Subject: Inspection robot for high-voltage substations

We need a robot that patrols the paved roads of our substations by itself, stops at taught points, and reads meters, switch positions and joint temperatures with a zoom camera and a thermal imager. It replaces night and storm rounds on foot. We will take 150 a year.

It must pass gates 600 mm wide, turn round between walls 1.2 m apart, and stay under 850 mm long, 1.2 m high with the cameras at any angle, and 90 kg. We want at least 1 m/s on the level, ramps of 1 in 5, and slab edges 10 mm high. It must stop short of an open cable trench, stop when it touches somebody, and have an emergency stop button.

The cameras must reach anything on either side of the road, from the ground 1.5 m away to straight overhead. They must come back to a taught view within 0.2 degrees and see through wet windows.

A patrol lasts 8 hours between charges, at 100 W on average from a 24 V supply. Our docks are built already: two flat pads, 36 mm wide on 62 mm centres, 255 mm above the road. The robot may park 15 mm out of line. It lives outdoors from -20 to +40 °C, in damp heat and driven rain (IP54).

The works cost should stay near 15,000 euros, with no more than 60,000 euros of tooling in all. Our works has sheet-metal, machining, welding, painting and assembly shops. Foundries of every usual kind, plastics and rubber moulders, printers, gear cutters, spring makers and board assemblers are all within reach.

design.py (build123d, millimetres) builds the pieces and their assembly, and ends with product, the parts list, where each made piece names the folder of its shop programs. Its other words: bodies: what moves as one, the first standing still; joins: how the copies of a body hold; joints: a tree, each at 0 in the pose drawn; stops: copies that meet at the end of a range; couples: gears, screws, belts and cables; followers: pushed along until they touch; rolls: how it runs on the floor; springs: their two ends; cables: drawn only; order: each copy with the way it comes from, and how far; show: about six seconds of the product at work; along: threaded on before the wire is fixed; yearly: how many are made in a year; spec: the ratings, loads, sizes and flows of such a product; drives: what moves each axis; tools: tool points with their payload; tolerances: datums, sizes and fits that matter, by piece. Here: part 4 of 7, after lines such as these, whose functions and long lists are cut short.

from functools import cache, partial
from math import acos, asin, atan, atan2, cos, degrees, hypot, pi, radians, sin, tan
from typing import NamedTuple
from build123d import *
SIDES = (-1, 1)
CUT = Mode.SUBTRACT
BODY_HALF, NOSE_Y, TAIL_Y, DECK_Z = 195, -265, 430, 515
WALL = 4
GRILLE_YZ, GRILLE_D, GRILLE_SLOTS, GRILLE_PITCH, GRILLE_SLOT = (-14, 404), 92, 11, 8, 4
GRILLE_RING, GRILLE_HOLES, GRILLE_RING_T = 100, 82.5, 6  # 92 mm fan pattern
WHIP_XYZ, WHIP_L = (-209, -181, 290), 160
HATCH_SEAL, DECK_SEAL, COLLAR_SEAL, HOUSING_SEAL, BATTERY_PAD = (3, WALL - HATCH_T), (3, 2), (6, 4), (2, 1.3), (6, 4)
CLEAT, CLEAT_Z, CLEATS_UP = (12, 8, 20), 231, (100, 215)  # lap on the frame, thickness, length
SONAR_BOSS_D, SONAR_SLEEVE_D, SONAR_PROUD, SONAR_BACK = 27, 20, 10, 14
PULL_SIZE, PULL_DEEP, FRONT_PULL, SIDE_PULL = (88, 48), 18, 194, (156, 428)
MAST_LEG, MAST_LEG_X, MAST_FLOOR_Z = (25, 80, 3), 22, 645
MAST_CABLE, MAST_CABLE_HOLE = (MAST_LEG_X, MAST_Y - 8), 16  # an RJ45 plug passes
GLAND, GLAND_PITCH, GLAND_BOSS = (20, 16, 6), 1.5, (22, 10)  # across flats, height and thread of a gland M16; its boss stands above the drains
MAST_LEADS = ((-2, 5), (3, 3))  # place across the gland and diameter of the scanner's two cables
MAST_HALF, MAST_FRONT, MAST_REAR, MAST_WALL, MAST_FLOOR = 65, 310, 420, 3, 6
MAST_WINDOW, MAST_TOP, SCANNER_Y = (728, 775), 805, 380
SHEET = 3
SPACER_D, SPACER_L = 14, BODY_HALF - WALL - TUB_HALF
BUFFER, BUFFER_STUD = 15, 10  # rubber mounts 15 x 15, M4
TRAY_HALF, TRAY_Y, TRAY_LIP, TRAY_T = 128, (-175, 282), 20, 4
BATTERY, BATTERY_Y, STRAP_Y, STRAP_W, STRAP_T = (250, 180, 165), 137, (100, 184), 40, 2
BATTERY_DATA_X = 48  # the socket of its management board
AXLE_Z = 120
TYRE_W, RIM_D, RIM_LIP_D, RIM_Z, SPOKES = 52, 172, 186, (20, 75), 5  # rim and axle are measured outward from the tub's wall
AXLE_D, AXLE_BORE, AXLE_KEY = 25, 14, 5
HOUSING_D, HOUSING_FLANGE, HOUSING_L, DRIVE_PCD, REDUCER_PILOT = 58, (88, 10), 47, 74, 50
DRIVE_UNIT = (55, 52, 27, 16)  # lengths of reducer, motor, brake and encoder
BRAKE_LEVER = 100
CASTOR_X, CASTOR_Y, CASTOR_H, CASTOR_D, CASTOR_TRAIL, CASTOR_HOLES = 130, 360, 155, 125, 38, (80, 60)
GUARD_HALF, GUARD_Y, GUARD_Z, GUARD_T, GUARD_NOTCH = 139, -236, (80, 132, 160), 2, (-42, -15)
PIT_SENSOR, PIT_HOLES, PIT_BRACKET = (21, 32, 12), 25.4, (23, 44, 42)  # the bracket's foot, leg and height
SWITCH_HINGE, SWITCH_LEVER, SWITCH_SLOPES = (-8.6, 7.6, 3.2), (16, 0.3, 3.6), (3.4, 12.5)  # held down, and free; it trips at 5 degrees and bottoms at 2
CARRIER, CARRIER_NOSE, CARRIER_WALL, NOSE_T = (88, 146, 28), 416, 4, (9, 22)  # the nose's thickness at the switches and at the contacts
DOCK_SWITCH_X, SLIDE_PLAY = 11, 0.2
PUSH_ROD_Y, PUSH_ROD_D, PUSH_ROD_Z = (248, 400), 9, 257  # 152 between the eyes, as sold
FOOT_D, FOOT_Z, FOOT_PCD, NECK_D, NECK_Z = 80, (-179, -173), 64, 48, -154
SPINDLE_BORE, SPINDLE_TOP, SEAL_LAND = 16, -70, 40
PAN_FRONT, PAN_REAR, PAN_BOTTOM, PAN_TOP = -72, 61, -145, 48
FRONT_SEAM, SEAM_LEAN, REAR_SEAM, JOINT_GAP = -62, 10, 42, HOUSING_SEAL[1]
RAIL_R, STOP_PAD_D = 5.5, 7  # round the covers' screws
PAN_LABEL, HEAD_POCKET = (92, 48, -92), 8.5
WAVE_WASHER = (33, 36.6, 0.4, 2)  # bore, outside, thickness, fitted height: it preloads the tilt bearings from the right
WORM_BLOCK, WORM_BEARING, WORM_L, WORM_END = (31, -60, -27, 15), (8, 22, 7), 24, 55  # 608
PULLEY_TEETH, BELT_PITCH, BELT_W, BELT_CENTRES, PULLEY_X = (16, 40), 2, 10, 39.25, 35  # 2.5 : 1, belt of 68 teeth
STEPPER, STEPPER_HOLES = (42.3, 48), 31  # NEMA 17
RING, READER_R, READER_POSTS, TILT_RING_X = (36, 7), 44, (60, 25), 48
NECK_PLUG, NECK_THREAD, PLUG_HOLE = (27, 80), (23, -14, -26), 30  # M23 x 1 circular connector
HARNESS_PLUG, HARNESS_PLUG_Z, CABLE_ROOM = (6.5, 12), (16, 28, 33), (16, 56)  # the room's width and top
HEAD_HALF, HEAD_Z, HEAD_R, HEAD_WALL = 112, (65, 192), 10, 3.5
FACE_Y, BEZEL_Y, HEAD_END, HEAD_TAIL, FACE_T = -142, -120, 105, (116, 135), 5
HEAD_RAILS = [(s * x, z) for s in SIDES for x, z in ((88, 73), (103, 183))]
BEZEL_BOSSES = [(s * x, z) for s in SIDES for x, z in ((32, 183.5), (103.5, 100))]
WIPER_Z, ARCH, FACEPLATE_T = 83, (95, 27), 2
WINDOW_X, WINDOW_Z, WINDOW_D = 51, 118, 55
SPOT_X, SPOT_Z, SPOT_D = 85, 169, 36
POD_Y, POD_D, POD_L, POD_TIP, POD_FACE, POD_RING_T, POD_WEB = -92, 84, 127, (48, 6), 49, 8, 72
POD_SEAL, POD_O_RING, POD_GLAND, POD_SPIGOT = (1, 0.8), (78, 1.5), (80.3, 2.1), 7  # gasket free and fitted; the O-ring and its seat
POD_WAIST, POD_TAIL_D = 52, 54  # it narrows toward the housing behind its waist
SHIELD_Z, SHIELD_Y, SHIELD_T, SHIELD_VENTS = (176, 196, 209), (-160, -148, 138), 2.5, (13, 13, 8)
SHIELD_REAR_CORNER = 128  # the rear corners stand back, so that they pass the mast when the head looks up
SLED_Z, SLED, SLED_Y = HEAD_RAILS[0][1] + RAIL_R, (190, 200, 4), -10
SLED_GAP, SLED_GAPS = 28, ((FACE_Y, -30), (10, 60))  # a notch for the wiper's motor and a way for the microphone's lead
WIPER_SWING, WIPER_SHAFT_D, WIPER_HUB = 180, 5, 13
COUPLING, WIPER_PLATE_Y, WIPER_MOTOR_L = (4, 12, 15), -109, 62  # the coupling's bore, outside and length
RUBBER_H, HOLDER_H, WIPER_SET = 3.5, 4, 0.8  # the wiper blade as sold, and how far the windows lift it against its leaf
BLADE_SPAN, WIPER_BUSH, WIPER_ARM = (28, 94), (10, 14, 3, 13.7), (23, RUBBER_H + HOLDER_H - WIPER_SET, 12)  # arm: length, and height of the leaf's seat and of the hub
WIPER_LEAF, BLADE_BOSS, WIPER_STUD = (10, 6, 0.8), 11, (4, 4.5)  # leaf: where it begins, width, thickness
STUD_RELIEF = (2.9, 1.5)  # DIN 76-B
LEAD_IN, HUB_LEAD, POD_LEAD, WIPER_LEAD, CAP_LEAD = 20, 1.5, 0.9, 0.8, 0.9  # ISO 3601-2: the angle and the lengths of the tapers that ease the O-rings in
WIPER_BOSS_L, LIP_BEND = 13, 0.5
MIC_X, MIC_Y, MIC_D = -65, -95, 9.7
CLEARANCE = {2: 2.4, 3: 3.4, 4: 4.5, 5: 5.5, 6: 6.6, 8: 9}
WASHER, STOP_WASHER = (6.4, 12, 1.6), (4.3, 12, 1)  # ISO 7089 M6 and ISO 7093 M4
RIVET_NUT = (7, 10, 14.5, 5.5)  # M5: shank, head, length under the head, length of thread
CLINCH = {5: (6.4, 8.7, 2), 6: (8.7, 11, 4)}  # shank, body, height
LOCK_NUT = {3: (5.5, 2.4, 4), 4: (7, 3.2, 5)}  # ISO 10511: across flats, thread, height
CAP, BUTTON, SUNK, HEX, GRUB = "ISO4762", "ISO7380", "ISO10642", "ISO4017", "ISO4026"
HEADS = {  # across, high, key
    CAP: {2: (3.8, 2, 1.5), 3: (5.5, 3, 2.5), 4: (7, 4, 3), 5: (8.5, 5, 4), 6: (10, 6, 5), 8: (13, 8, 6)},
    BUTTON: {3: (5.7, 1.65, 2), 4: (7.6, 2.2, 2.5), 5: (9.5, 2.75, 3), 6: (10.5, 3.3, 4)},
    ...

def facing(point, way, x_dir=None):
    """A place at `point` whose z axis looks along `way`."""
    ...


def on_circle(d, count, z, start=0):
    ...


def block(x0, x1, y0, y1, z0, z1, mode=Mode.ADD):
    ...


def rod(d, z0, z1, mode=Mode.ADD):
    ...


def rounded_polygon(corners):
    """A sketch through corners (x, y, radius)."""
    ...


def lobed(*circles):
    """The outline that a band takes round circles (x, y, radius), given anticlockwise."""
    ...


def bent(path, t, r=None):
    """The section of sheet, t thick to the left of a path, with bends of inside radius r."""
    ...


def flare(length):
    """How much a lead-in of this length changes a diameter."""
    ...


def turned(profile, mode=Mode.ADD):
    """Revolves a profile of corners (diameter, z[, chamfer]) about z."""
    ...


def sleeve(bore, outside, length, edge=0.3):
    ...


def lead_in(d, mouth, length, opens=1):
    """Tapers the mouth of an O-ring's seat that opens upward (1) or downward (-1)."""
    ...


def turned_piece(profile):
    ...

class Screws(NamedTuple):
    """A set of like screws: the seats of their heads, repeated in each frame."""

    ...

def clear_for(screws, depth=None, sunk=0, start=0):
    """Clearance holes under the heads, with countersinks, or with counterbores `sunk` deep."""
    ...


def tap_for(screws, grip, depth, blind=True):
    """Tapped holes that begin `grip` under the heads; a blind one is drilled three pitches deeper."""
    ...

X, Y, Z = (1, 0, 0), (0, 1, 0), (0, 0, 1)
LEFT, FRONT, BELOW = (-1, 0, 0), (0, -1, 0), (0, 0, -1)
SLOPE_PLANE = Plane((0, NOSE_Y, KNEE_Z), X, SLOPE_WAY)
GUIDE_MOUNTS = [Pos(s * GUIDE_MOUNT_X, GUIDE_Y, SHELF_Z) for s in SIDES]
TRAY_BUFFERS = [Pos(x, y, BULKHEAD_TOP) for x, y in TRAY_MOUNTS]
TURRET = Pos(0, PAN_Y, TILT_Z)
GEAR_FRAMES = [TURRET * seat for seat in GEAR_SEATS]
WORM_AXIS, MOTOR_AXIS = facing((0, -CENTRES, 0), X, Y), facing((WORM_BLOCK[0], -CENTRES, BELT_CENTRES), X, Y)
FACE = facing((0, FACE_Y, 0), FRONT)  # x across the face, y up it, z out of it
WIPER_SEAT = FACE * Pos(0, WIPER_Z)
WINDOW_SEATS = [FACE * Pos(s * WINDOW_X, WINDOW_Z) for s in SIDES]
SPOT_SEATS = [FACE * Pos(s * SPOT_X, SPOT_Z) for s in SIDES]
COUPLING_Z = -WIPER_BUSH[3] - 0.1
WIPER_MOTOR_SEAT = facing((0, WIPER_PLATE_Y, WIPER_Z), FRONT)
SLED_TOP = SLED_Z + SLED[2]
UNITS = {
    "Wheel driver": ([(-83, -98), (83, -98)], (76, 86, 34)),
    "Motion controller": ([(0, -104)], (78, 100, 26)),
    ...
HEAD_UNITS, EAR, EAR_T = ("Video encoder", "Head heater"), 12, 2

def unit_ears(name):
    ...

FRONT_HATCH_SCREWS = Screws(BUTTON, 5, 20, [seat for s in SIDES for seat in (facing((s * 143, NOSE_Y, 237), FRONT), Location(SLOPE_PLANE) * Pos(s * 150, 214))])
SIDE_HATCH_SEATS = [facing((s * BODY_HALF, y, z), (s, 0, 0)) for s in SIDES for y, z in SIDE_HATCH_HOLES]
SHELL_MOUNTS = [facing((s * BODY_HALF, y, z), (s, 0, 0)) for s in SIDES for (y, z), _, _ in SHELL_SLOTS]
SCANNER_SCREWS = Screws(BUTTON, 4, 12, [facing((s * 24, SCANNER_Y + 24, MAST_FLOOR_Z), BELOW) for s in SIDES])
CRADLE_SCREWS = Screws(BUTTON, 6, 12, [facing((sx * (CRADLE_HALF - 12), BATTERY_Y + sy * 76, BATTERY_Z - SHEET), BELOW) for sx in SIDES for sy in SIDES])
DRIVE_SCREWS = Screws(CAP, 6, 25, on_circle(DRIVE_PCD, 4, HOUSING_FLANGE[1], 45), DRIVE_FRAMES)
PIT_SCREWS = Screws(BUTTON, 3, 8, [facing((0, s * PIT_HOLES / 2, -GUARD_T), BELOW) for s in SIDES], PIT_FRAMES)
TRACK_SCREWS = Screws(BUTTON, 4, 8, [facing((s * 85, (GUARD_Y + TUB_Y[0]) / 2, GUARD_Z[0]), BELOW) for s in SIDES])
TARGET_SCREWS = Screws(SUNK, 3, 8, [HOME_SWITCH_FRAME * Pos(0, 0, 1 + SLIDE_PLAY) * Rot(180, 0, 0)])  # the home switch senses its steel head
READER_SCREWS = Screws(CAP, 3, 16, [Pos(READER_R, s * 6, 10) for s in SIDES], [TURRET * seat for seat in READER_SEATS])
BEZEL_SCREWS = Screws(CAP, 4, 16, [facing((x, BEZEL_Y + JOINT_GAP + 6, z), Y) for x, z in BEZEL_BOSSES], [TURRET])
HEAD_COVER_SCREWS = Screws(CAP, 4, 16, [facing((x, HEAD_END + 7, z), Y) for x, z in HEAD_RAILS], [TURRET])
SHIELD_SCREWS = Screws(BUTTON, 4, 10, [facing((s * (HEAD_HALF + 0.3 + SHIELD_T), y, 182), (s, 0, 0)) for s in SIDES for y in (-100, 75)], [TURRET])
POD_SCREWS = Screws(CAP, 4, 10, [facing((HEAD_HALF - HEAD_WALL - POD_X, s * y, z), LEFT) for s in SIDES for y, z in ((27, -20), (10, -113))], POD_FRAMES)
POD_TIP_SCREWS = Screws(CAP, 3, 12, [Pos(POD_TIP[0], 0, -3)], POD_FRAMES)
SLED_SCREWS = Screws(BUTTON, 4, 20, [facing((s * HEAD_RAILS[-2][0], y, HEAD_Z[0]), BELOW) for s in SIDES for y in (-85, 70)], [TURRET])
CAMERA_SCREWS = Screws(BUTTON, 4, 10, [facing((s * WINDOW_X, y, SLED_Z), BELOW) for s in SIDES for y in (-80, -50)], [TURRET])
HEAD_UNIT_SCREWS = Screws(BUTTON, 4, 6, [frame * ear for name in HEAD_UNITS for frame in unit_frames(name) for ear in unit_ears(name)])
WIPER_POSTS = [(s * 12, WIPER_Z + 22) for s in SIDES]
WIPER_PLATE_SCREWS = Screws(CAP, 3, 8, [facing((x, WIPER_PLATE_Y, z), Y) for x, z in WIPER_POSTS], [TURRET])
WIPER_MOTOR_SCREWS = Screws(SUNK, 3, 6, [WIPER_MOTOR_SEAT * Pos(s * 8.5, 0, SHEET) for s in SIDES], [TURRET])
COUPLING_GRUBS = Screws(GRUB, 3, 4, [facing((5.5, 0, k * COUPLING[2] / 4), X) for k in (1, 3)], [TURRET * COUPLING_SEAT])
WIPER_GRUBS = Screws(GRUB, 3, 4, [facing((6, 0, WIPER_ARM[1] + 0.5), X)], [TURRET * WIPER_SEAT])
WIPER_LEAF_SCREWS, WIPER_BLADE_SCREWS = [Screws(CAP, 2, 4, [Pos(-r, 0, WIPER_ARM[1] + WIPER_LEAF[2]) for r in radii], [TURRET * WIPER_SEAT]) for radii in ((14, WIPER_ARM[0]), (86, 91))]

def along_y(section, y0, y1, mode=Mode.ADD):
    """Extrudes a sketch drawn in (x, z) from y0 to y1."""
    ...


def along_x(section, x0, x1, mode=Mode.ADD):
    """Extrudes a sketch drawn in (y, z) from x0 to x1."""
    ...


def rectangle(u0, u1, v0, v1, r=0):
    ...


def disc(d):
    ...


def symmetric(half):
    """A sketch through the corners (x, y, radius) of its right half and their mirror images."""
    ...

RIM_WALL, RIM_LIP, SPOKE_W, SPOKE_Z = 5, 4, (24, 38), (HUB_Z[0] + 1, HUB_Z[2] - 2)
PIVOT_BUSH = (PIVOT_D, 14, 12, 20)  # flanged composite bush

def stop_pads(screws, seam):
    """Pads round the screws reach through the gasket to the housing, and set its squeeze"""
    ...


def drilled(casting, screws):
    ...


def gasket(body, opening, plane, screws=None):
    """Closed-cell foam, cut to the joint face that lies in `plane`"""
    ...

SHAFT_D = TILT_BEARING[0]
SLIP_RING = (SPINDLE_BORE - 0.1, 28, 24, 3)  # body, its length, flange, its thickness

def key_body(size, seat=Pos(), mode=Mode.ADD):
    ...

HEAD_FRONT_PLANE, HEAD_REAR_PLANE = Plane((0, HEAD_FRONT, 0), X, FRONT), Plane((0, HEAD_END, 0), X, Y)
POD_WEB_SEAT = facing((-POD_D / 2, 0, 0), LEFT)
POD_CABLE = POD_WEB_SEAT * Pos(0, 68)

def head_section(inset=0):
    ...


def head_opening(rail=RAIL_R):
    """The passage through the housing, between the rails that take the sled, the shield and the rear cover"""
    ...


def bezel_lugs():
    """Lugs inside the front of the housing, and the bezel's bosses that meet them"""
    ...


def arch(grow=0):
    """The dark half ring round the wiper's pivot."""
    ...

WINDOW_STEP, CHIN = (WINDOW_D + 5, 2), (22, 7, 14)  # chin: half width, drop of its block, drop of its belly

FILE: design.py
@cache
def bezel_casting():
    inside = FACE_Y + FACE_T
    half, drop, belly = CHIN
    with BuildPart() as bezel:
        along_y(head_section(), FACE_Y, BEZEL_Y)
        fillet(bezel.faces().sort_by(Axis.Y)[0].edges(), 3)
        with BuildPart():  # the belly under the face, and the block in its middle
            with BuildSketch(Plane.XZ.offset(-BEZEL_Y)):
                with BuildLine():
                    curve = ThreePointArc((HEAD_R - HEAD_HALF, HEAD_Z[0] + 1), (0, HEAD_Z[0] - belly), (HEAD_HALF - HEAD_R, HEAD_Z[0] + 1))
                    Line(curve @ 1, curve @ 0)
                make_face()
            extrude(amount=BEZEL_Y - FACE_Y)
            split(bisect_by=Plane((0, FACE_Y + 5, HEAD_Z[0]), X, (0, 1, 0.7)))
            block(-half, half, FACE_Y + 4, BEZEL_Y, HEAD_Z[0] - drop, HEAD_Z[0] + 1)
        along_y(head_section(HEAD_WALL), inside, BEZEL_Y, CUT)
        with BuildSketch(Plane.XZ.offset(-BEZEL_Y)):  # cored
            with Locations((0, HEAD_Z[0] - 4)):
                SlotOverall(90, 7)
        extrude(amount=9, mode=CUT)
        for lug in bezel_lugs():
            along_y(lug, inside, BEZEL_Y)
        with Locations(*[facing((x, BEZEL_Y, z), Y) for x, z in BEZEL_BOSSES]):  # pads that set the gasket's squeeze
            rod(STOP_PAD_D + 1, 0, JOINT_GAP)
        with Locations(*WINDOW_SEATS):
            rod(WINDOW_STEP[0] + 6, -FACE_T, -FACE_T - 2.5)
        with Locations(WIPER_SEAT):
            rod(WIPER_BUSH[0] + 8, -FACE_T, -WIPER_BOSS_L)
        with Locations(*[facing((x, inside, z), Y) for x, z in WIPER_POSTS]):
            rod(8, 0, WIPER_PLATE_Y - SHEET - inside)
        extrude(Plane(WIPER_SEAT) * arch(0.3), amount=-FACEPLATE_T, mode=CUT)
        with Locations(*WINDOW_SEATS):
            rod(WINDOW_STEP[0] + 0.6, 0, -FACEPLATE_T - WINDOW_STEP[1], CUT)
            rod(WINDOW_D - 3, 0, -10, CUT)
        with Locations(*SPOT_SEATS):
            rod(SPOT_D + 0.4, 0, -2, CUT)
            rod(SPOT_D - 7, 0, -10, CUT)
    return bezel.part


def make_bezel():
    with BuildPart() as bezel:
        add(bezel_casting())
        with Locations(WIPER_SEAT):
            rod(WIPER_BUSH[0], 0, -WIPER_BOSS_L, CUT)
        tap_for(BEZEL_SCREWS, 6, 12)
        tap_for(WIPER_PLATE_SCREWS, SHEET, 7)
    return bezel.part


def make_faceplate():
    with BuildPart() as plate:
        with BuildSketch():
            add(arch())
            with Locations(*[(s * WINDOW_X, WINDOW_Z - WIPER_Z) for s in SIDES]):
                Circle(WINDOW_D / 2, mode=CUT)
        extrude(amount=-FACEPLATE_T)
    return plate.part


def tail_body(inset):
    low, high = HEAD_TAIL
    with BuildPart(mode=Mode.PRIVATE) as body:
        along_y(head_section(inset), HEAD_END + JOINT_GAP, high + 5)
        split(bisect_by=Plane((0, low, HEAD_Z[0]), X, (0, HEAD_Z[0] - HEAD_Z[1], high - low)).offset(inset))
        if not inset:
            fillet(body.faces().filter_by(GeomType.PLANE).sort_by(Axis.Y)[-1].edges(), 3)
    return body.part


def head_cover_casting():
    with BuildPart() as cover:
        add(tail_body(0))
        with BuildPart(mode=CUT):
            add(tail_body(3))
            (low_x, low_z), (top_x, top_z) = HEAD_RAILS[2:]
            room = [(low_x - 7, HEAD_Z[0], 0), (low_x - 7, low_z + 7, 7), (HEAD_HALF, low_z + 7, 0), (HEAD_HALF, top_z - 7, 0), (top_x - 7, top_z - 7, 7), (top_x - 7, HEAD_Z[1], 0)]
            along_y(symmetric(room), HEAD_END, HEAD_TAIL[1], Mode.INTERSECT)
        add(stop_pads(HEAD_COVER_SCREWS, HEAD_REAR_PLANE))
        with Locations(*HEAD_COVER_SCREWS.seats):
            rod(HEAD_POCKET, 0, 30, CUT)
    return cover.part


def make_head_cover():
    return drilled(head_cover_casting(), HEAD_COVER_SCREWS)


def head_block():
    return extrude(Plane.XZ * head_section(), amount=-FACE_Y, both=True, mode=Mode.PRIVATE)


def make_bezel_gasket():
    return gasket(head_block(), head_section(HEAD_WALL), HEAD_FRONT_PLANE)


def make_head_gasket():
    return gasket(head_block(), head_opening(), HEAD_REAR_PLANE, HEAD_COVER_SCREWS)


def shield_section(inset):
    skirt, eave, crown = SHIELD_Z
    half = HEAD_HALF + 0.3 + SHIELD_T
    with BuildSketch(mode=Mode.PRIVATE) as outline:
        with BuildLine():
            roof = ThreePointArc((-half, eave), (0, crown), (half, eave))
            Polyline(roof @ 1, (half, skirt - 10), (-half, skirt - 10), roof @ 0)
        make_face()
        fillet(outline.vertices().group_by(Axis.Y)[-1], HEAD_R)
        if inset:
            offset(amount=-inset)
    return outline.sketch


@cache
def sunshield_casting():
    skirt, eave, crown = SHIELD_Z
    peak, corner, end = SHIELD_Y
    count, pitch, width = SHIELD_VENTS
    half = HEAD_HALF + 0.3 + SHIELD_T
    with BuildPart() as shield:
        along_y(shield_section(0), peak, end)
        along_y(shield_section(SHIELD_T), peak, end, CUT)
        with BuildPart():  # the slotted web under the peak
            along_y(shield_section(1), corner + 2, corner + 2 + SHIELD_T)
            block(-half, half, peak, end, 0, HEAD_Z[1] + 0.3, CUT)
            for k in range(count):
                x = (k - (count - 1) / 2) * pitch
                roof = crown - SHIELD_T - (crown - eave) * ((abs(x) + width / 2) / half) ** 2 - 0.6
                along_y(rectangle(x - width / 2, x + width / 2, roof - 4.5, roof, 1), peak, end, CUT)
        with BuildSketch(Plane.XY.offset(skirt)):  # peak and tail are curved, seen from above
            with BuildLine():
                edge = ThreePointArc((-half - 1, corner), (0, peak), (half + 1, corner))
                tail = ThreePointArc((half + 1, SHIELD_REAR_CORNER), (0, end), (-half - 1, SHIELD_REAR_CORNER))
                Line(edge @ 1, tail @ 0)
                Line(tail @ 1, edge @ 0)
            make_face()
        extrude(amount=crown - skirt + 1, mode=Mode.INTERSECT)
        for y, way in ((corner - 1, 1), (SHIELD_REAR_CORNER + 1, -1)):  # the skirts run out toward both ends
            along_x(rounded_polygon([(y - way * 30, skirt - 1, 0), (y + way * 22, skirt - 1, 0), (y, eave - 8, 0), (y - way * 30, eave - 8, 0)]), -half - 1, half + 1, CUT)
    return shield.part


def make_sunshield():
    with BuildPart() as shield:
        add(sunshield_casting())
        clear_for(SHIELD_SCREWS, SHIELD_T)
    return shield.part


def pod_outline():
    return lobed((0, 0, POD_D / 2), (POD_TIP[0], 0, POD_TIP[1]))


POD_BORE, POD_TAIL_TIP = POD_D - 6, (POD_TAIL_D / 2 - 1, 3)


def pod_section(z, d, tip, web):
    """Round, with a ridge on the outer side and a flat web against the housing."""
    centre = (d - POD_D) / 2
    return Plane.XY.offset(z) * lobed((centre, 0, d / 2), (centre + tip[0], 0, tip[1]), (centre, 0, d / 2), (2 - POD_D / 2, web / 2 - 2, 2), (2 - POD_D / 2, 2 - web / 2, 2))


@cache
def pod_casting():
    waist = partial(pod_section, d=POD_D, tip=POD_TIP, web=POD_WEB)
    tail = pod_section(-POD_L, POD_TAIL_D, POD_TAIL_TIP, POD_TAIL_D - 8)
    with BuildPart() as pod:
        extrude(waist(-POD_WAIST), amount=POD_WAIST - POD_RING_T)
        loft([waist(-POD_WAIST), tail])
        rod(POD_BORE - 1, 0, -POD_WAIST, CUT)
        loft([Pos(0, 0, -POD_WAIST) * disc(POD_BORE - 1), Pos(-10, 0, 21 - POD_L) * disc(POD_TAIL_D - 2)], mode=CUT)
    return pod.part


def make_pod():
    with BuildPart() as pod:
        add(pod_casting())
        rod(POD_BORE, 0, -POD_RING_T - POD_SPIGOT - 1, CUT)  # bored: the ring's spigot can't tip in it
        rod(POD_GLAND[0], 0, -POD_RING_T - POD_GLAND[1], CUT)
        lead_in(POD_GLAND[0], -POD_RING_T, POD_LEAD)
        tap_for(POD_SCREWS, HEAD_WALL + POD_SEAL[1], 8)
        tap_for(POD_TIP_SCREWS, POD_RING_T - 3, 9)
        with Locations(POD_CABLE):
            rod(8, 0, -10, CUT)
    return pod.part


def make_pod_ring():
    with BuildPart() as ring:
        extrude(pod_outline(), amount=-POD_RING_T)
        fillet(ring.faces().sort_by(Axis.Z)[-1].edges(), 2)
        rod(POD_BORE - 0.08, -POD_RING_T, -POD_RING_T - POD_SPIGOT)
        rod(POD_BORE - 8, -POD_RING_T - 3, -POD_RING_T - POD_SPIGOT, CUT)
        rod(POD_FACE, 0, -POD_RING_T - 3, CUT)
        clear_for(POD_TIP_SCREWS, sunk=3)
    return ring.part


def make_pod_gasket():
    """Between the pod's web and the housing, round the screws and the cable"""
    with BuildPart() as sheet:
        extrude(symmetric([(POD_WEB / 2 - 2, POD_RING_T + 1, 3), (POD_WEB / 2 - 2, POD_WAIST, 0), (POD_TAIL_D / 2 - 6, POD_L - 1, 3)]), amount=POD_SEAL[0])
        clear_for(POD_SCREWS._replace(frames=[ORIGIN]).seen_from(POD_WEB_SEAT))
        with Locations(POD_WEB_SEAT.inverse() * POD_CABLE):
            rod(8, 0, POD_SEAL[0], CUT)
    return sheet.part


def make_camera_sled():
    """Carries both cameras, aligned on one target"""
    with BuildPart() as sled:
        with BuildSketch(Plane.XY.offset(SLED_Z)):
            with Locations((0, SLED_Y)):
                RectangleRounded(*SLED[:2], 6)
            for y0, y1 in SLED_GAPS:
                add(rectangle(-SLED_GAP / 2, SLED_GAP / 2, y0, y1, 10), mode=CUT)
        extrude(amount=SLED[2])
        tap_for(SLED_SCREWS, SLED_Z - HEAD_Z[0], SLED[2], blind=False)
        tap_for(HEAD_UNIT_SCREWS.seen_from(TURRET), EAR_T, SLED[2], blind=False)
        clear_for(CAMERA_SCREWS)
    return sled.part


# ---------------------------------------------------------------- wiper: a reversing gear motor behind the face swings it over both windows
WIPER_GLAND = (7.5, WIPER_BUSH[2] - 2)
WIPER_BUSH_PROFILE = [
    (WIPER_SHAFT_D + 0.05, -WIPER_BUSH[3], 0.3), (WIPER_BUSH[0] + 0.04, -WIPER_BUSH[3], 0.5), (WIPER_BUSH[0] + 0.04, 0), (WIPER_BUSH[1], 0), (*WIPER_BUSH[1:3], 0.5),
    (WIPER_GLAND[0] + flare(WIPER_LEAD), WIPER_BUSH[2]), (WIPER_GLAND[0], WIPER_BUSH[2] - WIPER_LEAD), WIPER_GLAND, (WIPER_SHAFT_D + 0.05, WIPER_GLAND[1]),
]
WIPER_SHAFT_Z = (COUPLING_Z - COUPLING[2] / 2, WIPER_ARM[2])
WIPER_SHAFT = [
    (0, WIPER_SHAFT_Z[0]), (COUPLING[0], WIPER_SHAFT_Z[0], 0.4), (COUPLING[0], COUPLING_Z), (WIPER_SHAFT_D, COUPLING_Z),
    (WIPER_SHAFT_D, WIPER_SHAFT_Z[1] - WIPER_LEAD), (WIPER_SHAFT_D - flare(WIPER_LEAD), WIPER_SHAFT_Z[1]), (STUD_RELIEF[0], WIPER_SHAFT_Z[1]),
    *((d, WIPER_SHAFT_Z[1] + STUD_RELIEF[1]) for d in (STUD_RELIEF[0], WIPER_STUD[0])), (WIPER_STUD[0], WIPER_SHAFT_Z[1] + WIPER_STUD[1], 0.4), (0, WIPER_SHAFT_Z[1] + WIPER_STUD[1]),
]
ARM_HUB_Z, WIPER_ARM_BORE, WIPER_FLAT = WIPER_BUSH[2] + 0.2, WIPER_SHAFT_D + 0.02, 0.5
WIPER_FLATS = [(WIPER_SHAFT_D, (ARM_HUB_Z + 1, WIPER_SHAFT_Z[1] - 1)), (COUPLING[0], (WIPER_SHAFT_Z[0] - 4, COUPLING_Z - 1))]
COUPLING_PROFILE = sleeve(COUPLING[0] + 0.02, *COUPLING[1:])


def make_wiper_coupling():
    """Its set screws bear on the flats of both shafts; it runs against the bush and keeps the wiper's shaft in."""
    with BuildPart() as coupling:
        turned(COUPLING_PROFILE)
        with Locations(*COUPLING_GRUBS.seats):
            rod(COUPLING_GRUBS.d, 2, -5, CUT)
    return coupling.part


def make_wiper_bush():
    """Its counterbore takes an O-ring 5 x 1.5."""
    return turned_piece(WIPER_BUSH_PROFILE)


def make_wiper_shaft():
    with BuildPart() as shaft:
        turned(WIPER_SHAFT)
        for d, span in WIPER_FLATS:
            block(d / 2 - WIPER_FLAT, d, -d, d, *span, CUT)
    return shaft.part


def wiper_arm_outline():
    return lobed((0, 0, WIPER_HUB / 2), (-WIPER_ARM[0], 0, 3.5))


def make_wiper_arm():
    _, seat, top = WIPER_ARM
    with BuildPart() as piece:
        extrude(Plane.XY.offset(ARM_HUB_Z) * wiper_arm_outline(), amount=seat - ARM_HUB_Z)
        rod(WIPER_HUB, seat, top)
        rod(WIPER_ARM_BORE, 0, top, CUT)
        with Locations(*WIPER_GRUBS.seats):
            rod(3, 2, -5, CUT)
        tap_for(WIPER_LEAF_SCREWS, WIPER_LEAF[2], seat, blind=False)
    return piece.part


def make_wiper_leaf():
    """A leaf spring of 3.3 N/mm: set toward the windows, it presses the blade on them with 2.3 N."""
    start, width, thick = WIPER_LEAF
    with BuildPart() as leaf:
        extrude(Plane.XY.offset(WIPER_ARM[1]) * rectangle(-BLADE_SPAN[1], -start, -width / 2, width / 2, 1.5), amount=thick)
        clear_for(WIPER_LEAF_SCREWS)
        clear_for(WIPER_BLADE_SCREWS)
    return leaf.part


def make_wiper_plate():
    (left, z), (right, _) = WIPER_POSTS
    with BuildPart() as plate:
        along_y(lobed((0, WIPER_Z, 13.5), (right, z, 5), (left, z, 5)), WIPER_PLATE_Y - SHEET, WIPER_PLATE_Y)
        with Locations(WIPER_MOTOR_SEAT):
            rod(7.2, 0, SHEET, CUT)
        clear_for(WIPER_MOTOR_SCREWS)
        clear_for(WIPER_PLATE_SCREWS)
    return plate.part

# ---------------------------------------------------------------- standard parts
def hexagon(across_flats, z0, z1, mode=Mode.ADD):
    with BuildSketch(Plane.XY.offset(z0), mode=Mode.PRIVATE) as outline:
        RegularPolygon(across_flats / 2, 6, major_radius=False)
    return extrude(outline.sketch, amount=z1 - z0, mode=mode)


@cache
def screw_body(standard, d, length):
    across, high, key = HEADS[standard][d]
    heads = {
        CAP: [(d, 0), (across, 0), (across, high, 0.1 * d), (0, high)],
        BUTTON: [(d, 0), (across, 0), (across, 0.15 * high), (0.8 * across, 0.65 * high), (0.4 * across, high), (0, high)],
        SUNK: [(d, -high), (across, 0), (0, 0)],
    }
    head = heads.get(standard, [(d, 0), (0, 0)])
    with BuildPart(mode=Mode.PRIVATE) as screw:
        turned([(0, -length), (d, -length, 0.1 * d), *head])
        if key:
            hexagon(key, head[-1][1] - 0.4 * d, head[-1][1], CUT)
        else:
            hexagon(across, 0, high)
    return screw.part


def make_screw(screws):
    return screw_body(*screws[:3])


def make_nut(thread, across, thick):
    with BuildPart() as nut:
        hexagon(across, 0, thick)
        rod(thread, 0, thick, CUT)
    return nut.part


def make_lock_nut(thread):
    across, thick, high = LOCK_NUT[thread]
    with BuildPart() as nut:
        hexagon(across, 0, thick)
        turned([(0, thick), (0.95 * across, thick), (0.8 * across, high), (0, high)])
        rod(thread, 0, high, CUT)
    return nut.part


def make_washer(size=WASHER):
    return turned_piece(sleeve(*size, 0))


def make_grommet(hole, cable, wall):
    """A rubber sleeve that is squeezed into its hole."""
    return turned_piece(sleeve(cable, 1.04 * hole, wall))


def make_mast_gland():
    across, height, stem = GLAND
    with BuildPart() as gland:
        turned(panel_stem(MAST_CABLE_HOLE, stem) + [(across - 1, 0), (across - 1, height, 3), (0, height)])
        hexagon(across, 0, height / 2)
        for x, d in MAST_LEADS:
            with Locations((x, 0)):
                rod(d, -stem, height, CUT)
    return gland.part


def make_bung(hole, cable=0):
    """A headed rubber plug for a hole in sheet, blind or with a way for a cable."""
    return turned_piece([(cable, -6), (1.04 * hole, -6, 0.8), (1.04 * hole, 0), (hole + 5, 0), (hole + 5, 2, 0.5), (cable, 2)])


def make_clinch_nut(thread):
    shank, body, high = CLINCH[thread]
    return turned_piece([(thread, -0.9), (shank, -0.9), (shank, 0), (body, 0), (body, high), (thread, high)])


def make_rivet_nut():
    """Its head sets the squeeze of the hatch's seal. The bulge that setting raises behind the wall is left out"""
    shank, head, length, threaded = RIVET_NUT
    return turned_piece([(5, -length), (shank, -length, 0.4), (shank, 0), (head, 0), (head, HATCH_SEAL[1]), (5.2, HATCH_SEAL[1]), (5.2, threaded - length), (5, threaded - length)])


def make_ring_nut(thread, outside, thick):
    with BuildPart() as nut:
        turned(sleeve(thread, outside, thick))
        with Locations(*on_circle(outside, 2, 0)):
            block(-0.04 * outside, 0.04 * outside, -0.06 * outside, 0.06 * outside, 0, thick, CUT)
    return nut.part


def make_standoff(length):
    with BuildPart() as standoff:
        hexagon(5.5, 0, length)
        rod(3, 0, length, CUT)
    return standoff.part


def make_bearing_ring(size, inner):
    bore, outside, width = size
    ring = 0.32 * (outside - bore)
    groove, land, edge = bore + 0.6 * ring, bore + ring, width / 3
    if inner:
        half = [(bore, 0, 0.3), (land, 0, 0.3), (land, edge), (groove, edge)]
    else:
        half = [(groove + 0.1, edge + 0.05), (land + 0.1, edge + 0.05), (land + 0.1, 0.3), (outside - ring, 0.3), (outside - ring, 0), (outside, 0, 0.3)]
    return turned_piece(half + [(c[0], width - c[1], *c[2:]) for c in half[::-1]])


def make_seal(size):
    """A lip seal; its open side lies at the top."""
    shaft, outside, width = size
    room = outside - shaft
    return turned_piece([(shaft + 0.3 * room, 0), (outside, 0, 0.3), (outside, width, 0.3), (outside - 0.28 * room, width), (outside - 0.28 * room, 0.28 * width), (shaft + 0.4 * room, 0.28 * width), (shaft + 0.4 * room, 0.95 * width), (shaft + 0.2 * room, 0.95 * width), (shaft, 0.72 * width)])


def make_dust_ring():
    bore = SEAL_LAND - 1  # stretched on
    return turned_piece([(bore, NECK_Z), (NECK_D - 3, NECK_Z), (NECK_D - 3, PAN_BOTTOM - 3), (NECK_D + 2, PAN_BOTTOM + LIP_BEND), (SEAL_LAND + 4, PAN_BOTTOM - 2), (bore, PAN_BOTTOM - 2)])


def make_circlip(groove, width, lug, thick):
    """Sprung into its groove; a negative width is a ring for a bore."""
    with BuildPart() as clip:
        with BuildSketch():
            outside, inside = sorted((groove / 2, groove / 2 + width), reverse=True)
            Circle(outside)
            Circle(inside, mode=CUT)
            eyes = [Vector(0, -groove / 2 - lug / 2).rotate(Axis.Z, s * degrees(2 * abs(lug) / groove)) for s in SIDES]
            with Locations(*eyes):
                Circle(abs(lug) / 2 - 0.05)
                Circle(abs(lug) / 5, mode=CUT)
            Rectangle(abs(lug) * 0.8, groove, align=(Align.CENTER, Align.MAX), mode=CUT)
        extrude(amount=thick)
    return clip.part


def make_key(size):
    with BuildPart() as key:
        key_body(size)
    return key.part


def make_pivot_bush():
    bore, outside, length, flange = PIVOT_BUSH
    return turned_piece([(bore, 1 - length), (outside, 1 - length, 0.3), (outside, 0), (flange, 0), (flange, 1), (bore, 1, 0.3)])


def make_o_ring(bore, cord):
    with BuildPart() as ring:
        Torus((bore + cord) / 2, cord / 2)
    return ring.part


def make_dowel(d, length):
    return turned_piece([(0, 0), (d, 0, 0.1 * d), (d, length, 0.1 * d), (0, length)])


def make_dome_nut():
    with BuildPart() as nut:
        hexagon(7, 0, 3.2)
        revolve(Plane.XZ * rounded_polygon([(0, 0, 0), (3.3, 0, 0), (3.3, 8, 3.1), (0, 8, 0)]), Axis.Z)
        rod(4, 0, 4.8, CUT)
    return nut.part


def make_wave_washer():
    """Three waves, drawn a little higher than it sits."""
    bore, outside, thick, fitted = WAVE_WASHER
    rise = (fitted + 0.3 - thick) / 2
    edges = [Edge.make_spline([Vector(d / 2, 0, rise * (1 + cos(radians(3 * a)))).rotate(Axis.Z, a) for a in range(0, 360, 10)], periodic=True) for d in (bore, outside)]
    with BuildPart() as washer:
        extrude(Face.make_surface_from_curves(*edges), amount=thick, dir=Z)
    return washer.part


def make_buffer():
    end = [(0, -BUFFER_STUD), (4, -BUFFER_STUD), (4, 0), (BUFFER, 0), (BUFFER, 1.5)]
    return turned_piece([*end, (BUFFER - 1, BUFFER / 2), *((d, BUFFER - z) for d, z in end[::-1])])


# ---------------------------------------------------------------- wheels and their drives
TREAD_BLOCKS, TREAD_DEEP, TYRE_STRETCH = 30, 3, 3
UNIT_Z = [-SHEET - sum(DRIVE_UNIT[:k]) for k in range(len(DRIVE_UNIT) + 1)]


def make_tyre():
    back, front = RIM_Z
    middle = (back + front) / 2
    side = [(RIM_D - TYRE_STRETCH, middle - back - RIM_LIP), (RIM_LIP_D + 1, middle - back - RIM_LIP), (RIM_LIP_D + 8, TYRE_W / 2), (2 * AXLE_Z, TYRE_W / 2)]
    corners = [(d / 2, middle + s * w, 12 if d == 2 * AXLE_Z else 0) for s in SIDES for d, w in side[::-s]]
    with BuildPart() as tyre:
        revolve(Plane.XZ * rounded_polygon(corners), Axis.Z)
        for s in SIDES:
            with Locations(*[Rot(0, 0, (k + 0.5 + s / 4) * 360 / TREAD_BLOCKS) for k in range(TREAD_BLOCKS)]):
                block(AXLE_Z - TREAD_DEEP - 2, AXLE_Z + 1, -2.5, 2.5, middle + s * 5, middle + s * TYRE_W, CUT)
    return tyre.part


def make_wheel_reducer():
    with BuildPart() as reducer:
        turned([(0, UNIT_Z[1]), (62, UNIT_Z[1], 1), (62, UNIT_Z[0] - 14), (HOUSING_FLANGE[0], UNIT_Z[0] - 14, 1), (HOUSING_FLANGE[0], UNIT_Z[0]), (REDUCER_PILOT - 0.04, UNIT_Z[0]), (REDUCER_PILOT - 0.04, 0, 0.5), (AXLE_BORE + 0.1, 0), (AXLE_BORE + 0.1, -10), (30.1, -10), (30.1, -20), (0, -20)])
        tap_for(DRIVE_SCREWS, HOUSING_FLANGE[1] + SHEET, 14, blind=False)
    return reducer.part


def make_wheel_motor():
    with BuildPart() as motor:
        block(-30, 30, -30, 30, *UNIT_Z[1:3])
        chamfer(motor.edges().filter_by(Axis.Z), 6)
        block(30, 42, -12, 12, UNIT_Z[2] + 6, UNIT_Z[2] + 26)  # socket
    return motor.part


def make_wheel_brake():
    """Its release lever is reached through the front hatch; it is drawn as one with the brake"""
    middle = (UNIT_Z[2] + UNIT_Z[3]) / 2
    with BuildPart() as brake:
        turned([(0, UNIT_Z[3]), (58, UNIT_Z[3], 1), (58, UNIT_Z[2], 1), (0, UNIT_Z[2])])
        with Locations(facing((0, 0, middle), X)):
            rod(6, 0, BRAKE_LEVER)
            rod(14, BRAKE_LEVER - 25, BRAKE_LEVER)
    return brake.part


def make_wheel_encoder():
    return turned_piece([(0, UNIT_Z[4]), (48, UNIT_Z[4], 3), (48, UNIT_Z[3]), (0, UNIT_Z[3])])


def make_reducer_shaft():
    with BuildPart() as shaft:
        turned([(0, -19.9), (30, -19.9), (30, -10.1), (AXLE_BORE - 0.02, -10.1), (AXLE_BORE - 0.02, 30, 0.8), (0, 30)])
        key_body((AXLE_KEY - 0.02, AXLE_KEY, 20), facing((AXLE_BORE / 2 - 3, 0, 17), X, Z))
    return shaft.part


CASTOR_AXLE, CASTOR_HUB, CASTOR_RACE = facing((0, CASTOR_TRAIL, CASTOR_D / 2 - CASTOR_H), X), 44, (64, 14)


def make_castor_plate():
    with BuildPart() as plate:
        with BuildSketch():
            RectangleRounded(100, 85, 7.5)
            with GridLocations(*CASTOR_HOLES, 2, 2):
                Circle(CLEARANCE[8] / 2, mode=CUT)
        extrude(amount=-SHEET)
        crown = -CASTOR_RACE[1] - SHEET - 0.2
        turned([(0, -SHEET), (46, -SHEET), (59, -8), (12, -8), (12, crown), (18, crown), (12, crown - 3), (0, crown - 3)])
    return plate.part


def make_castor_fork():
    race, top = CASTOR_RACE[0], -CASTOR_RACE[1]
    half, axle = CASTOR_HUB / 2 + SHEET, CASTOR_AXLE.position.Z
    with BuildPart() as fork:
        along_y(bent([(half, axle - 20), (half, top), (-half, top), (-half, axle - 20)], SHEET, 4.5), -race, race)
        along_x(lobed((CASTOR_TRAIL, axle, 13), (race / 2 - 4, top, 4), (4 - race / 2, top, 4)), -half, half, Mode.INTERSECT)
        turned([(0, top), (race, top), (59, -8.2), (0, -8.2)])
        rod(12.2, 0, top - SHEET, CUT)
        with Locations(CASTOR_AXLE):
            rod(10, -half - 8, half + 8)
            for s in SIDES:
                add(hexagon(16, s * half, s * (half + 6.5), Mode.PRIVATE))
    return fork.part


def make_castor_wheel():
    side = [(10.2, CASTOR_HUB / 2 - 0.2, 0), (22, CASTOR_HUB / 2 - 0.2, 0), (22, 8, 0), (82, 8, 0), (82, 17.5, 0), (95, 17.5, 0), (95, 18.5, 0), (CASTOR_D, 18.5, 6)]
    with BuildPart() as wheel:
        revolve(Plane.XZ * rounded_polygon([(d / 2, s * z, r) for s in SIDES for d, z, r in side[::-s]]), Axis.Z)
    return wheel.part

# ---------------------------------------------------------------- electrical units in the body
def make_battery():
    width, length, height = BATTERY
    with BuildPart() as battery:
        block(-width / 2, width / 2, -length / 2, length / 2, 0, height)
        fillet(battery.edges(), 4)
        block(-30, 30, 5 - length / 2, 25 - length / 2, height, height + 14)  # keyed socket
        block(BATTERY_DATA_X - 8, BATTERY_DATA_X + 8, 5 - length / 2, 25 - length / 2, height, height + 14)  # keyed data socket
        block(-100, -60, 5 - length / 2, 25 - length / 2, height, height + 12)  # main fuse
    return battery.part


def make_unit(name):
    """A bought box with two ears, cooling ribs and a row of sockets on top"""
    width, length, height = UNITS[name][1]
    with BuildPart() as unit:
        block(-width / 2, width / 2, -length / 2, length / 2, 0, height - 6)
        fillet(unit.edges().filter_by(Axis.Z), 2)
        block(-width / 2 + 3, width / 2 - 3, -length / 2 - EAR, length / 2 + EAR, 0, EAR_T)
        block(-width / 2 + 5, width / 2 - 5, -length / 2 + 3, -length / 2 + 13, height - 6, height)
        for k in range((width - 10) // 10):
            block(10 * k + 9 - width / 2, 10 * k + 11 - width / 2, -length / 2 + 18, length / 2 - 3, height - 6, height)
        with Locations(*unit_ears(name)):
            rod(CLEARANCE[4], 0, -EAR_T, CUT)
    return unit.part


def make_bumper_switch():
    with BuildPart() as switch:
        block(-9.9, 9.9, -2.9, 7.3, 0, 6.4)
        with Locations(SWITCH_HINGE):
            Cylinder(0.65, SWITCH_LEVER[2] + 0.2, mode=CUT)
        for x in (-8, 0.8, 8):
            block(x - 0.25, x + 0.25, -9.3, -2.9, 1.6, 4.8)
        with Locations((-4.75, 0), (4.75, 0)):
            rod(2.35, 0, 6.4, CUT)
    return switch.part


def make_switch_lever():
    with BuildPart() as lever:
        Cylinder(0.6, SWITCH_LEVER[2])
        Box(*SWITCH_LEVER, align=(Align.MIN, Align.CENTER, Align.CENTER))
    return lever.part


def make_proximity_switch():
    return turned_piece([(0, -30), (8, -30, 0.5), (8, 0, 0.3), (0, 0)])


def push_rod_eye(y):
    with Locations((0, y, PUSH_ROD_Z)):
        rod(PUSH_ROD_D, -PUSH_ROD_D / 2, PUSH_ROD_D / 2)
        rod(4.1, -PUSH_ROD_D / 2, PUSH_ROD_D / 2, CUT)


def make_push_rod_case():
    rear, front = PUSH_ROD_Y
    with BuildPart() as case:
        block(-9, 9, rear + 9, front - 10, PUSH_ROD_Z - 7.5, PUSH_ROD_Z + 7.5)
        block(-3, 3, rear + 3, rear + 9, PUSH_ROD_Z - 4, PUSH_ROD_Z + 4)
        block(9, 21, rear + 9, rear + 55, PUSH_ROD_Z - 7.5, PUSH_ROD_Z + 7.5)  # motor
        push_rod_eye(rear)
        with Locations(facing((0, 0, PUSH_ROD_Z), Y)):
            rod(8.1, rear + 14, front, CUT)
    return case.part


def make_push_rod():
    rear, front = PUSH_ROD_Y
    with BuildPart() as ram:
        with Locations(facing((0, 0, PUSH_ROD_Z), Y)):
            rod(8, rear + 14, front - 3)
        push_rod_eye(front)
    return ram.part


def make_track_sensor():
    y = TRACK_SCREWS.seats[0].position.Y
    with BuildPart() as sensor:
        block(-100, 100, y - 15, y + 15, GUARD_Z[0] + GUARD_T, GUARD_Z[0] + GUARD_T + 28)
        fillet(sensor.edges().filter_by(Axis.Z), 3)
        tap_for(TRACK_SCREWS, GUARD_T, 8, blind=False)
    return sensor.part


def make_pit_sensor():
    length, height, width = PIT_SENSOR
    with BuildPart() as sensor:
        extrude(rectangle(-length / 2, length / 2, -height / 2, height / 2, 1.5), amount=width)
        along_x(rectangle(-10, 10, 2, width - 2, 2), length / 2 - 0.5, length / 2, CUT)  # window
        tap_for(PIT_SCREWS, GUARD_T, width, blind=False)
    return sensor.part


def panel_stem(d, length):
    return [(0, -length), (d, -length, 0.5), (d, 0)]


def make_sonar():
    face = [(21, 0), (21, 2, 0.6), (15, 2), (15, 1.2), (13, 1.2), (13, 2), (0, 2)]
    return turned_piece(panel_stem(16, SONAR_PROUD + SONAR_BACK + 8) + face)


def make_front_camera():
    return turned_piece(panel_stem(16, 26) + [(29, 0), (29, 7, 1.5), (20, 7), (14, 4.5), (9, 4.5), (8, 5.5), (0, 5.8)])


LAMP_D, LAMP_BASE, LAMP_H = 48, 9, 35


def make_lamp_base():
    return turned_piece(panel_stem(16, 14) + [(LAMP_D, 0), (LAMP_D, LAMP_BASE, 0.5), (0, LAMP_BASE)])


def make_lamp_dome():
    with BuildPart() as dome:
        revolve(Plane.XZ * rounded_polygon([(0, LAMP_BASE, 0), (LAMP_D / 2 - 1, LAMP_BASE, 0), (LAMP_D / 2 - 1, LAMP_H, LAMP_D / 2 - 2), (0, LAMP_H, 0)]), Axis.Z)
    return dome.part


def make_whip():
    return turned_piece(panel_stem(8, 16) + [(13, 0), (13, 28), (9, 62), (4, 70), (3.5, WHIP_L - 8), (5.5, WHIP_L - 8), (5.5, WHIP_L, 1), (0, WHIP_L)])


def make_stub_antenna():
    return turned_piece(panel_stem(16, 12) + [(22, 0), (22, 12, 1), (16, 12), (15, 48, 3), (0, 48)])


def make_button_body():
    return turned_piece([(0, -47), (22, -47, 1), (22, 0), (29.5, 0), (29.5, 11, 1), (0, 11)])


def make_stop_head():
    return turned_piece([(0, 11), (20, 11), (20, 20), (40, 20, 1), (40, 35, 2), (26, 39), (0, 39)])


def make_key_knob():
    with BuildPart() as knob:
        rod(20, 11, 15)
        block(-1.5, 1.5, -11, 11, 15, 36)
    return knob.part


def make_flush_pull():
    width, height = PULL_SIZE
    outline = lambda grow: rectangle(-width / 2 - grow, width / 2 + grow, -height / 2 - grow, height / 2 + grow, 9 + grow)
    with BuildPart() as pull:
        extrude(outline(0), amount=-PULL_DEEP)
        extrude(outline(2), amount=1.2)
        extrude(Plane.XY.offset(1.2) * outline(-2), amount=0.8 - PULL_DEEP, mode=CUT)
        with BuildPart():  # the lip that the fingers hook under
            extrude(Plane.XY.offset(1) * outline(-1), amount=-2.5)
            block(-width, width, -height, height / 2 - 19, -5, 5, CUT)
    return pull.part


def square_flange(side):
    with BuildSketch(Plane.XY.offset(GRILLE_RING_T), mode=Mode.PRIVATE) as outline:
        RectangleRounded(side, side, 4)
        with GridLocations(GRILLE_HOLES, GRILLE_HOLES, 2, 2):
            Circle(CLEARANCE[4] / 2, mode=CUT)
    return extrude(outline.sketch, amount=3)


def make_fan():
    z = GRILLE_RING_T
    with BuildPart() as fan:
        square_flange(GRILLE_D)
        rod(GRILLE_D, z, z + 25)
        rod(GRILLE_D - 4, z, z + 25, CUT)
        rod(37, z, z + 23)
        with PolarLocations(0, 4):
            block(15, GRILLE_D / 2 - 1, -2, 2, z, z + 3)
        with Locations((0, 0, z + 13)), PolarLocations(30, 7):
            Box(26, 24, 1.2, rotation=(35, 0, 0))
        with BuildSketch(Plane.XY.offset(z + 25)):  # finger guard
            for r in (38, 29, 20, 11):
                Circle(r + 1)
                Circle(r - 1, mode=CUT)
            with PolarLocations(28, 4):
                Rectangle(35, 2)
        extrude(amount=1.5)
    return fan.part


def make_fan_filter():
    with BuildPart() as mat:  # the fan blows out through it; it bars insects when the fan stands
        rod(GRILLE_D - 2, 0, GRILLE_RING_T)
    return mat.part


def make_loudspeaker():
    z = GRILLE_RING_T
    with BuildPart() as speaker:
        square_flange(GRILLE_D)
        turned([(0, z + 3), (84, z + 3), (46, z + 20), (50, z + 20), (50, z + 34, 1), (0, z + 34)])
        turned([(0, z), (78, z), (26, z + 16), (0, z + 12)], CUT)
    return speaker.part


def make_scanner():
    floor = MAST_FLOOR_Z + MAST_FLOOR
    with BuildPart() as scanner:
        block(-31, 31, SCANNER_Y - 19, SCANNER_Y + 31, floor, MAST_WINDOW[0] - 2)
        fillet(scanner.edges().filter_by(Axis.Z), 4)
        with Locations((0, SCANNER_Y + 4)):
            rod(54, MAST_WINDOW[0] - 2, MAST_WINDOW[1] - 3)
        tap_for(SCANNER_SCREWS, MAST_FLOOR, 8, blind=False)
    return scanner.part


# ---------------------------------------------------------------- bought parts of the pan-tilt unit
PULLEY_HUB, PULLEY_FLANGE, PULLEY_L, PULLEY_BORES = 7, 1, 20, (5, WORM_BEARING[0])
BELT_LINE, BELT_BACK, GROOVE_DEEP = 0.25, 0.4, 0.75
PULLEY_R = [teeth * BELT_PITCH / (2 * pi) for teeth in PULLEY_TEETH]
BELT_LEAN = asin((PULLEY_R[1] - PULLEY_R[0]) / BELT_CENTRES)
BELT_RUN = BELT_CENTRES * cos(BELT_LEAN)
BELT_SEAT = WORM_AXIS * Pos(0, 0, PULLEY_X + PULLEY_HUB + PULLEY_FLANGE + 0.5)
PULLEY_SEATS = [MOTOR_AXIS * Pos(0, 0, PULLEY_X - WORM_BLOCK[0]), WORM_AXIS * Pos(0, 0, PULLEY_X)]


def make_stepper():
    side, length = STEPPER
    with BuildPart() as motor:
        block(-side / 2, side / 2, -side / 2, side / 2, -length, 0)
        chamfer(motor.edges().filter_by(Axis.Z), 4.5)
        rod(22, 0, 2)
        rod(5.1, -10, 2, CUT)
        with GridLocations(STEPPER_HOLES, STEPPER_HOLES, 2, 2):
            rod(3, 0, -4.5, CUT)
    return motor.part


def make_stepper_shaft():
    with BuildPart() as shaft:
        rod(5, -9.9, 24)
        block(2, 3, -3, 3, 4, 24, CUT)
    return shaft.part


def belt_point(s, out):
    """The point s along the belt from the far side of the worm's pulley, and `out` outside its pitch line."""
    wrap = PULLEY_R[1] * (pi / 2 + BELT_LEAN)
    if s < wrap:
        return Vector(0, -PULLEY_R[1] - out).rotate(Axis.Z, degrees(s / PULLEY_R[1]))
    if s < wrap + BELT_RUN:
        return Vector(PULLEY_R[1] + out, s - wrap).rotate(Axis.Z, degrees(BELT_LEAN))
    return Vector(0, BELT_CENTRES) + Vector(PULLEY_R[0] + out, 0).rotate(Axis.Z, degrees(BELT_LEAN + (s - wrap - BELT_RUN) / PULLEY_R[0]))


def make_belt():
    teeth = round(2 * (PULLEY_R[1] * (pi / 2 + BELT_LEAN) + BELT_RUN + PULLEY_R[0] * (pi / 2 - BELT_LEAN)) / BELT_PITCH)
    tooth = [(-0.55, 0), (-0.3, 0.65), (0.3, 0.65), (0.55, 0)]
    half = [belt_point(k * BELT_PITCH + u, -BELT_LINE - deep) for k in range(teeth // 2 + 1) for u, deep in tooth][2:-2]
    with BuildPart() as belt:
        with BuildSketch():
            add(lobed((0, 0, PULLEY_R[1] + BELT_BACK), (0, BELT_CENTRES, PULLEY_R[0] + BELT_BACK)))
            add(symmetric([(p.X, p.Y, 0) for p in half]), mode=CUT)
        extrude(amount=BELT_W)
    return belt.part


def make_pulley(k):
    """GT2, with its set screw on the shaft's flat."""
    tip, bore = PULLEY_R[k] - BELT_LINE, PULLEY_BORES[k]
    with BuildPart() as pulley:
        rod(bore + 10, 0, PULLEY_HUB)
        rod(2 * tip + 3, PULLEY_HUB, PULLEY_L)
        with BuildSketch(Plane.XY.offset(PULLEY_HUB + PULLEY_FLANGE)):
            Circle(tip + 2)
            Circle(tip, mode=CUT)
            with PolarLocations(tip - GROOVE_DEEP + 0.6, PULLEY_TEETH[k]):
                Circle(0.6)
        extrude(amount=PULLEY_L - PULLEY_HUB - 2 * PULLEY_FLANGE, mode=CUT)
        rod(bore, 0, PULLEY_L, CUT)
        with Locations(facing((0, 0, PULLEY_HUB / 2), X)):
            rod(3, 0, bore + 10, CUT)
    return pulley.part


def make_encoder_ring():
    return turned_piece(sleeve(SHAFT_D + 0.06, *RING))


def make_reader():
    with BuildPart() as reader:
        block(READER_R - 16, READER_R + 4, -10, 10, 0, 10)
        block(RING[0] / 2 + 0.8, READER_R, -7, 7, 4, 10)
        clear_for(READER_SCREWS)
    return reader.part


def make_slip_ring():
    d, length, flange, thick = SLIP_RING
    return turned_piece([(0, -length), (d, -length, 0.5), (d, 0), (flange, 0), (flange, thick), (8.1, thick), (8.1, 0), (12.1, 0), (12.1, -10), (0, -10)])


def make_slip_ring_rotor():
    return turned_piece([(0, -9.9), (12, -9.9), (12, -0.1), (8, -0.1), (8, SLIP_RING[3] + 2), (0, SLIP_RING[3] + 2)])


def make_neck_socket():
    """Its thread stands clear below the head base, where fingers reach the coupling nut."""
    d, _, end = NECK_THREAD
    return turned_piece([(0, end), (d, end, 0.5), (d, -3), (d + 3, -3, 0.5), (d + 3, 0), (SLIP_RING[0], 0), (SLIP_RING[0], 12, 0.5), (0, 12)])


def make_neck_plug():
    (outside, length), (d, start, end) = NECK_PLUG, NECK_THREAD
    return turned_piece([(0, -length), (20, -length, 1), (20, 14 - length), (outside, 14 - length, 1), (outside, start, 0.5), (d, start), (d, end - 1), (0, end - 1)])


def make_harness_socket():
    """The turret's end of the harness; it lies on the left arm, under the cable cover."""
    (thick, width), (low, middle, _) = HARNESS_PLUG, HARNESS_PLUG_Z
    with BuildPart() as housing:
        block(0, -thick, -width / 2, width / 2, low, middle)
        block(-0.9, 0.9 - thick, 0.9 - width / 2, width / 2 - 0.9, middle - 6, middle, CUT)
    return housing.part


def make_harness_plug():
    (thick, width), (_, middle, high) = HARNESS_PLUG, HARNESS_PLUG_Z
    with BuildPart() as housing:
        block(-0.9, 0.9 - thick, 0.87 - width / 2, width / 2 - 0.87, middle - 6, high)
        block(-0.4, 0.4 - thick, -width / 2, width / 2, middle, high)
    return housing.part


# ---------------------------------------------------------------- bought parts of the head
def make_window():
    step_d, step = WINDOW_STEP
    return turned_piece([(0, -FACEPLATE_T - step), (step_d, -FACEPLATE_T - step), (step_d, -FACEPLATE_T), (WINDOW_D - 0.4, -FACEPLATE_T), (WINDOW_D - 0.4, 0, 0.3), (0, 0)])


def make_spot_lamp():
    return turned_piece([(0, -22), (SPOT_D - 7.4, -22, 1), (SPOT_D - 7.4, -2), (SPOT_D, -2), (SPOT_D, 0), (SPOT_D - 10, 0), (SPOT_D - 10, -3), (0, -3)])


def make_spot_lens():
    return turned_piece([(0, -3), (SPOT_D - 10, -3), (SPOT_D - 10, -0.5), (12, -2), (10, -0.5), (0, 0)])


def make_pod_lamp():
    back = -POD_RING_T - 3
    return turned_piece([(0, back - 40), (POD_FACE + 7, back - 40, 2), (POD_FACE + 7, back), (POD_FACE - 0.2, back), (POD_FACE - 0.2, -2), (POD_FACE - 8, -2), (POD_FACE - 10, -3), (28, -3), (26, -2), (14, -1.2), (0, -1)])


def camera(side, length, lens):
    with BuildPart() as body:
        block(side * WINDOW_X - 25, side * WINDOW_X + 25, WIPER_PLATE_Y + 4, WIPER_PLATE_Y + 4 + length, SLED_TOP, WINDOW_Z + 28)
        fillet(body.edges().filter_by(Axis.Y), 3)
        with Locations(FACE * Pos(side * WINDOW_X, WINDOW_Z)):
            rod(lens, -10, FACE_Y - WIPER_PLATE_Y - 5)
            rod(lens - 8, -10, -13, CUT)
        tap_for(CAMERA_SCREWS, SLED[2], 8, blind=False)
    return body.part


def make_zoom_camera():
    return camera(-1, 105, 48)


def make_thermal_camera():
    return camera(1, 70, 44)


def make_microphone():
    return turned_piece([(0, 0), (MIC_D, 0, 0.3), (MIC_D, 4.5), (0, 4.5)])


WIPER_MOTOR_SHAFT = 10.5


def make_wiper_motor():
    with BuildPart() as motor:
        turned([(0, -WIPER_MOTOR_L), (24, -WIPER_MOTOR_L, 1), (24, -22), (25, -22), (25, 0), (7, 0), (7, 2.5), (4.1, 2.5), (4.1, -6), (0, -6)])
        tap_for(WIPER_MOTOR_SCREWS.seen_from(TURRET * WIPER_MOTOR_SEAT), SHEET, 5, blind=False)
    return motor.part


def make_wiper_motor_shaft():
    with BuildPart() as shaft:
        rod(COUPLING[0], -5.9, WIPER_MOTOR_SHAFT)
        block(COUPLING[0] / 2 - WIPER_FLAT, 3, -3, 3, 3, WIPER_MOTOR_SHAFT, CUT)
    return shaft.part


def make_blade_holder():
    near, far = BLADE_SPAN
    foot = WIPER_ARM[1] - HOLDER_H
    with BuildPart() as holder:
        block(-far, -near, -3.5, 3.5, foot, WIPER_ARM[1] - 1.5)
        block(-far, BLADE_BOSS - far, -3.5, 3.5, foot, WIPER_ARM[1])
        tap_for(WIPER_BLADE_SCREWS, WIPER_LEAF[2], 4, blind=False)
    return holder.part


def make_wiper_blade():
    """Drawn free: the windows lift it against the leaf."""
    near, far = BLADE_SPAN
    back = RUBBER_H - WIPER_SET
    with BuildPart() as blade:
        along_x(symmetric([(0.4, -WIPER_SET, 0), (1.5, back - 1, 0), (3, back - 1, 0), (3, back, 0)]), -far, -near)
    return blade.part


PULLEY_GRUBS = Screws(GRUB, 3, 4, [seat * facing((bore / 2 + 3.5, 0, PULLEY_HUB / 2), X) for seat, bore in zip(PULLEY_SEATS, PULLEY_BORES)], GEAR_FRAMES)

# ---------------------------------------------------------------- places of the copies
FLIP, ORIGIN = Rot(180, 0, 0), Pos(0, 0, 0)


def lifted(frames, *heights):
    return [frame * Pos(0, 0, z) for frame in frames for z in heights]


def behind(frames, *depths):
    """Places `depth` behind each frame, looking back."""
    return [frame * Pos(0, 0, -depth) * FLIP for frame in frames for depth in depths]


HATCH_NUTS = lifted(FRONT_HATCH_SCREWS.places + SIDE_HATCH_SEATS, -WALL)
CLEAT_ROWS = [facing((0, NOSE_Y, CLEAT_Z), FRONT), *(Location(SLOPE_PLANE) * Pos(0, up) for up in CLEATS_UP)]
CLEATS = [row * Rot(-90, 0, 0) * Rot(0, turn, 0) for turn in (180, 0) for row in CLEAT_ROWS]
FOOT_NUTS = [TURRET * Rot(0, 0, 45 + 90 * k) * Pos(0, FOOT_PCD / 2, FOOT_Z[1]) for k in range(4)]
TUB_NUTS = behind(SHELL_MOUNTS, WALL + SPACER_L + SHEET) + behind(CRADLE_SCREWS.places, 2 * SHEET)
BUFFER_NUTS = behind(TRAY_BUFFERS + GUIDE_MOUNTS, SHEET) + lifted(TRAY_BUFFERS, BUFFER + TRAY_T)
CARRIER_NUTS = behind(TARGET_SCREWS.places, CARRIER_WALL - SLIDE_PLAY)
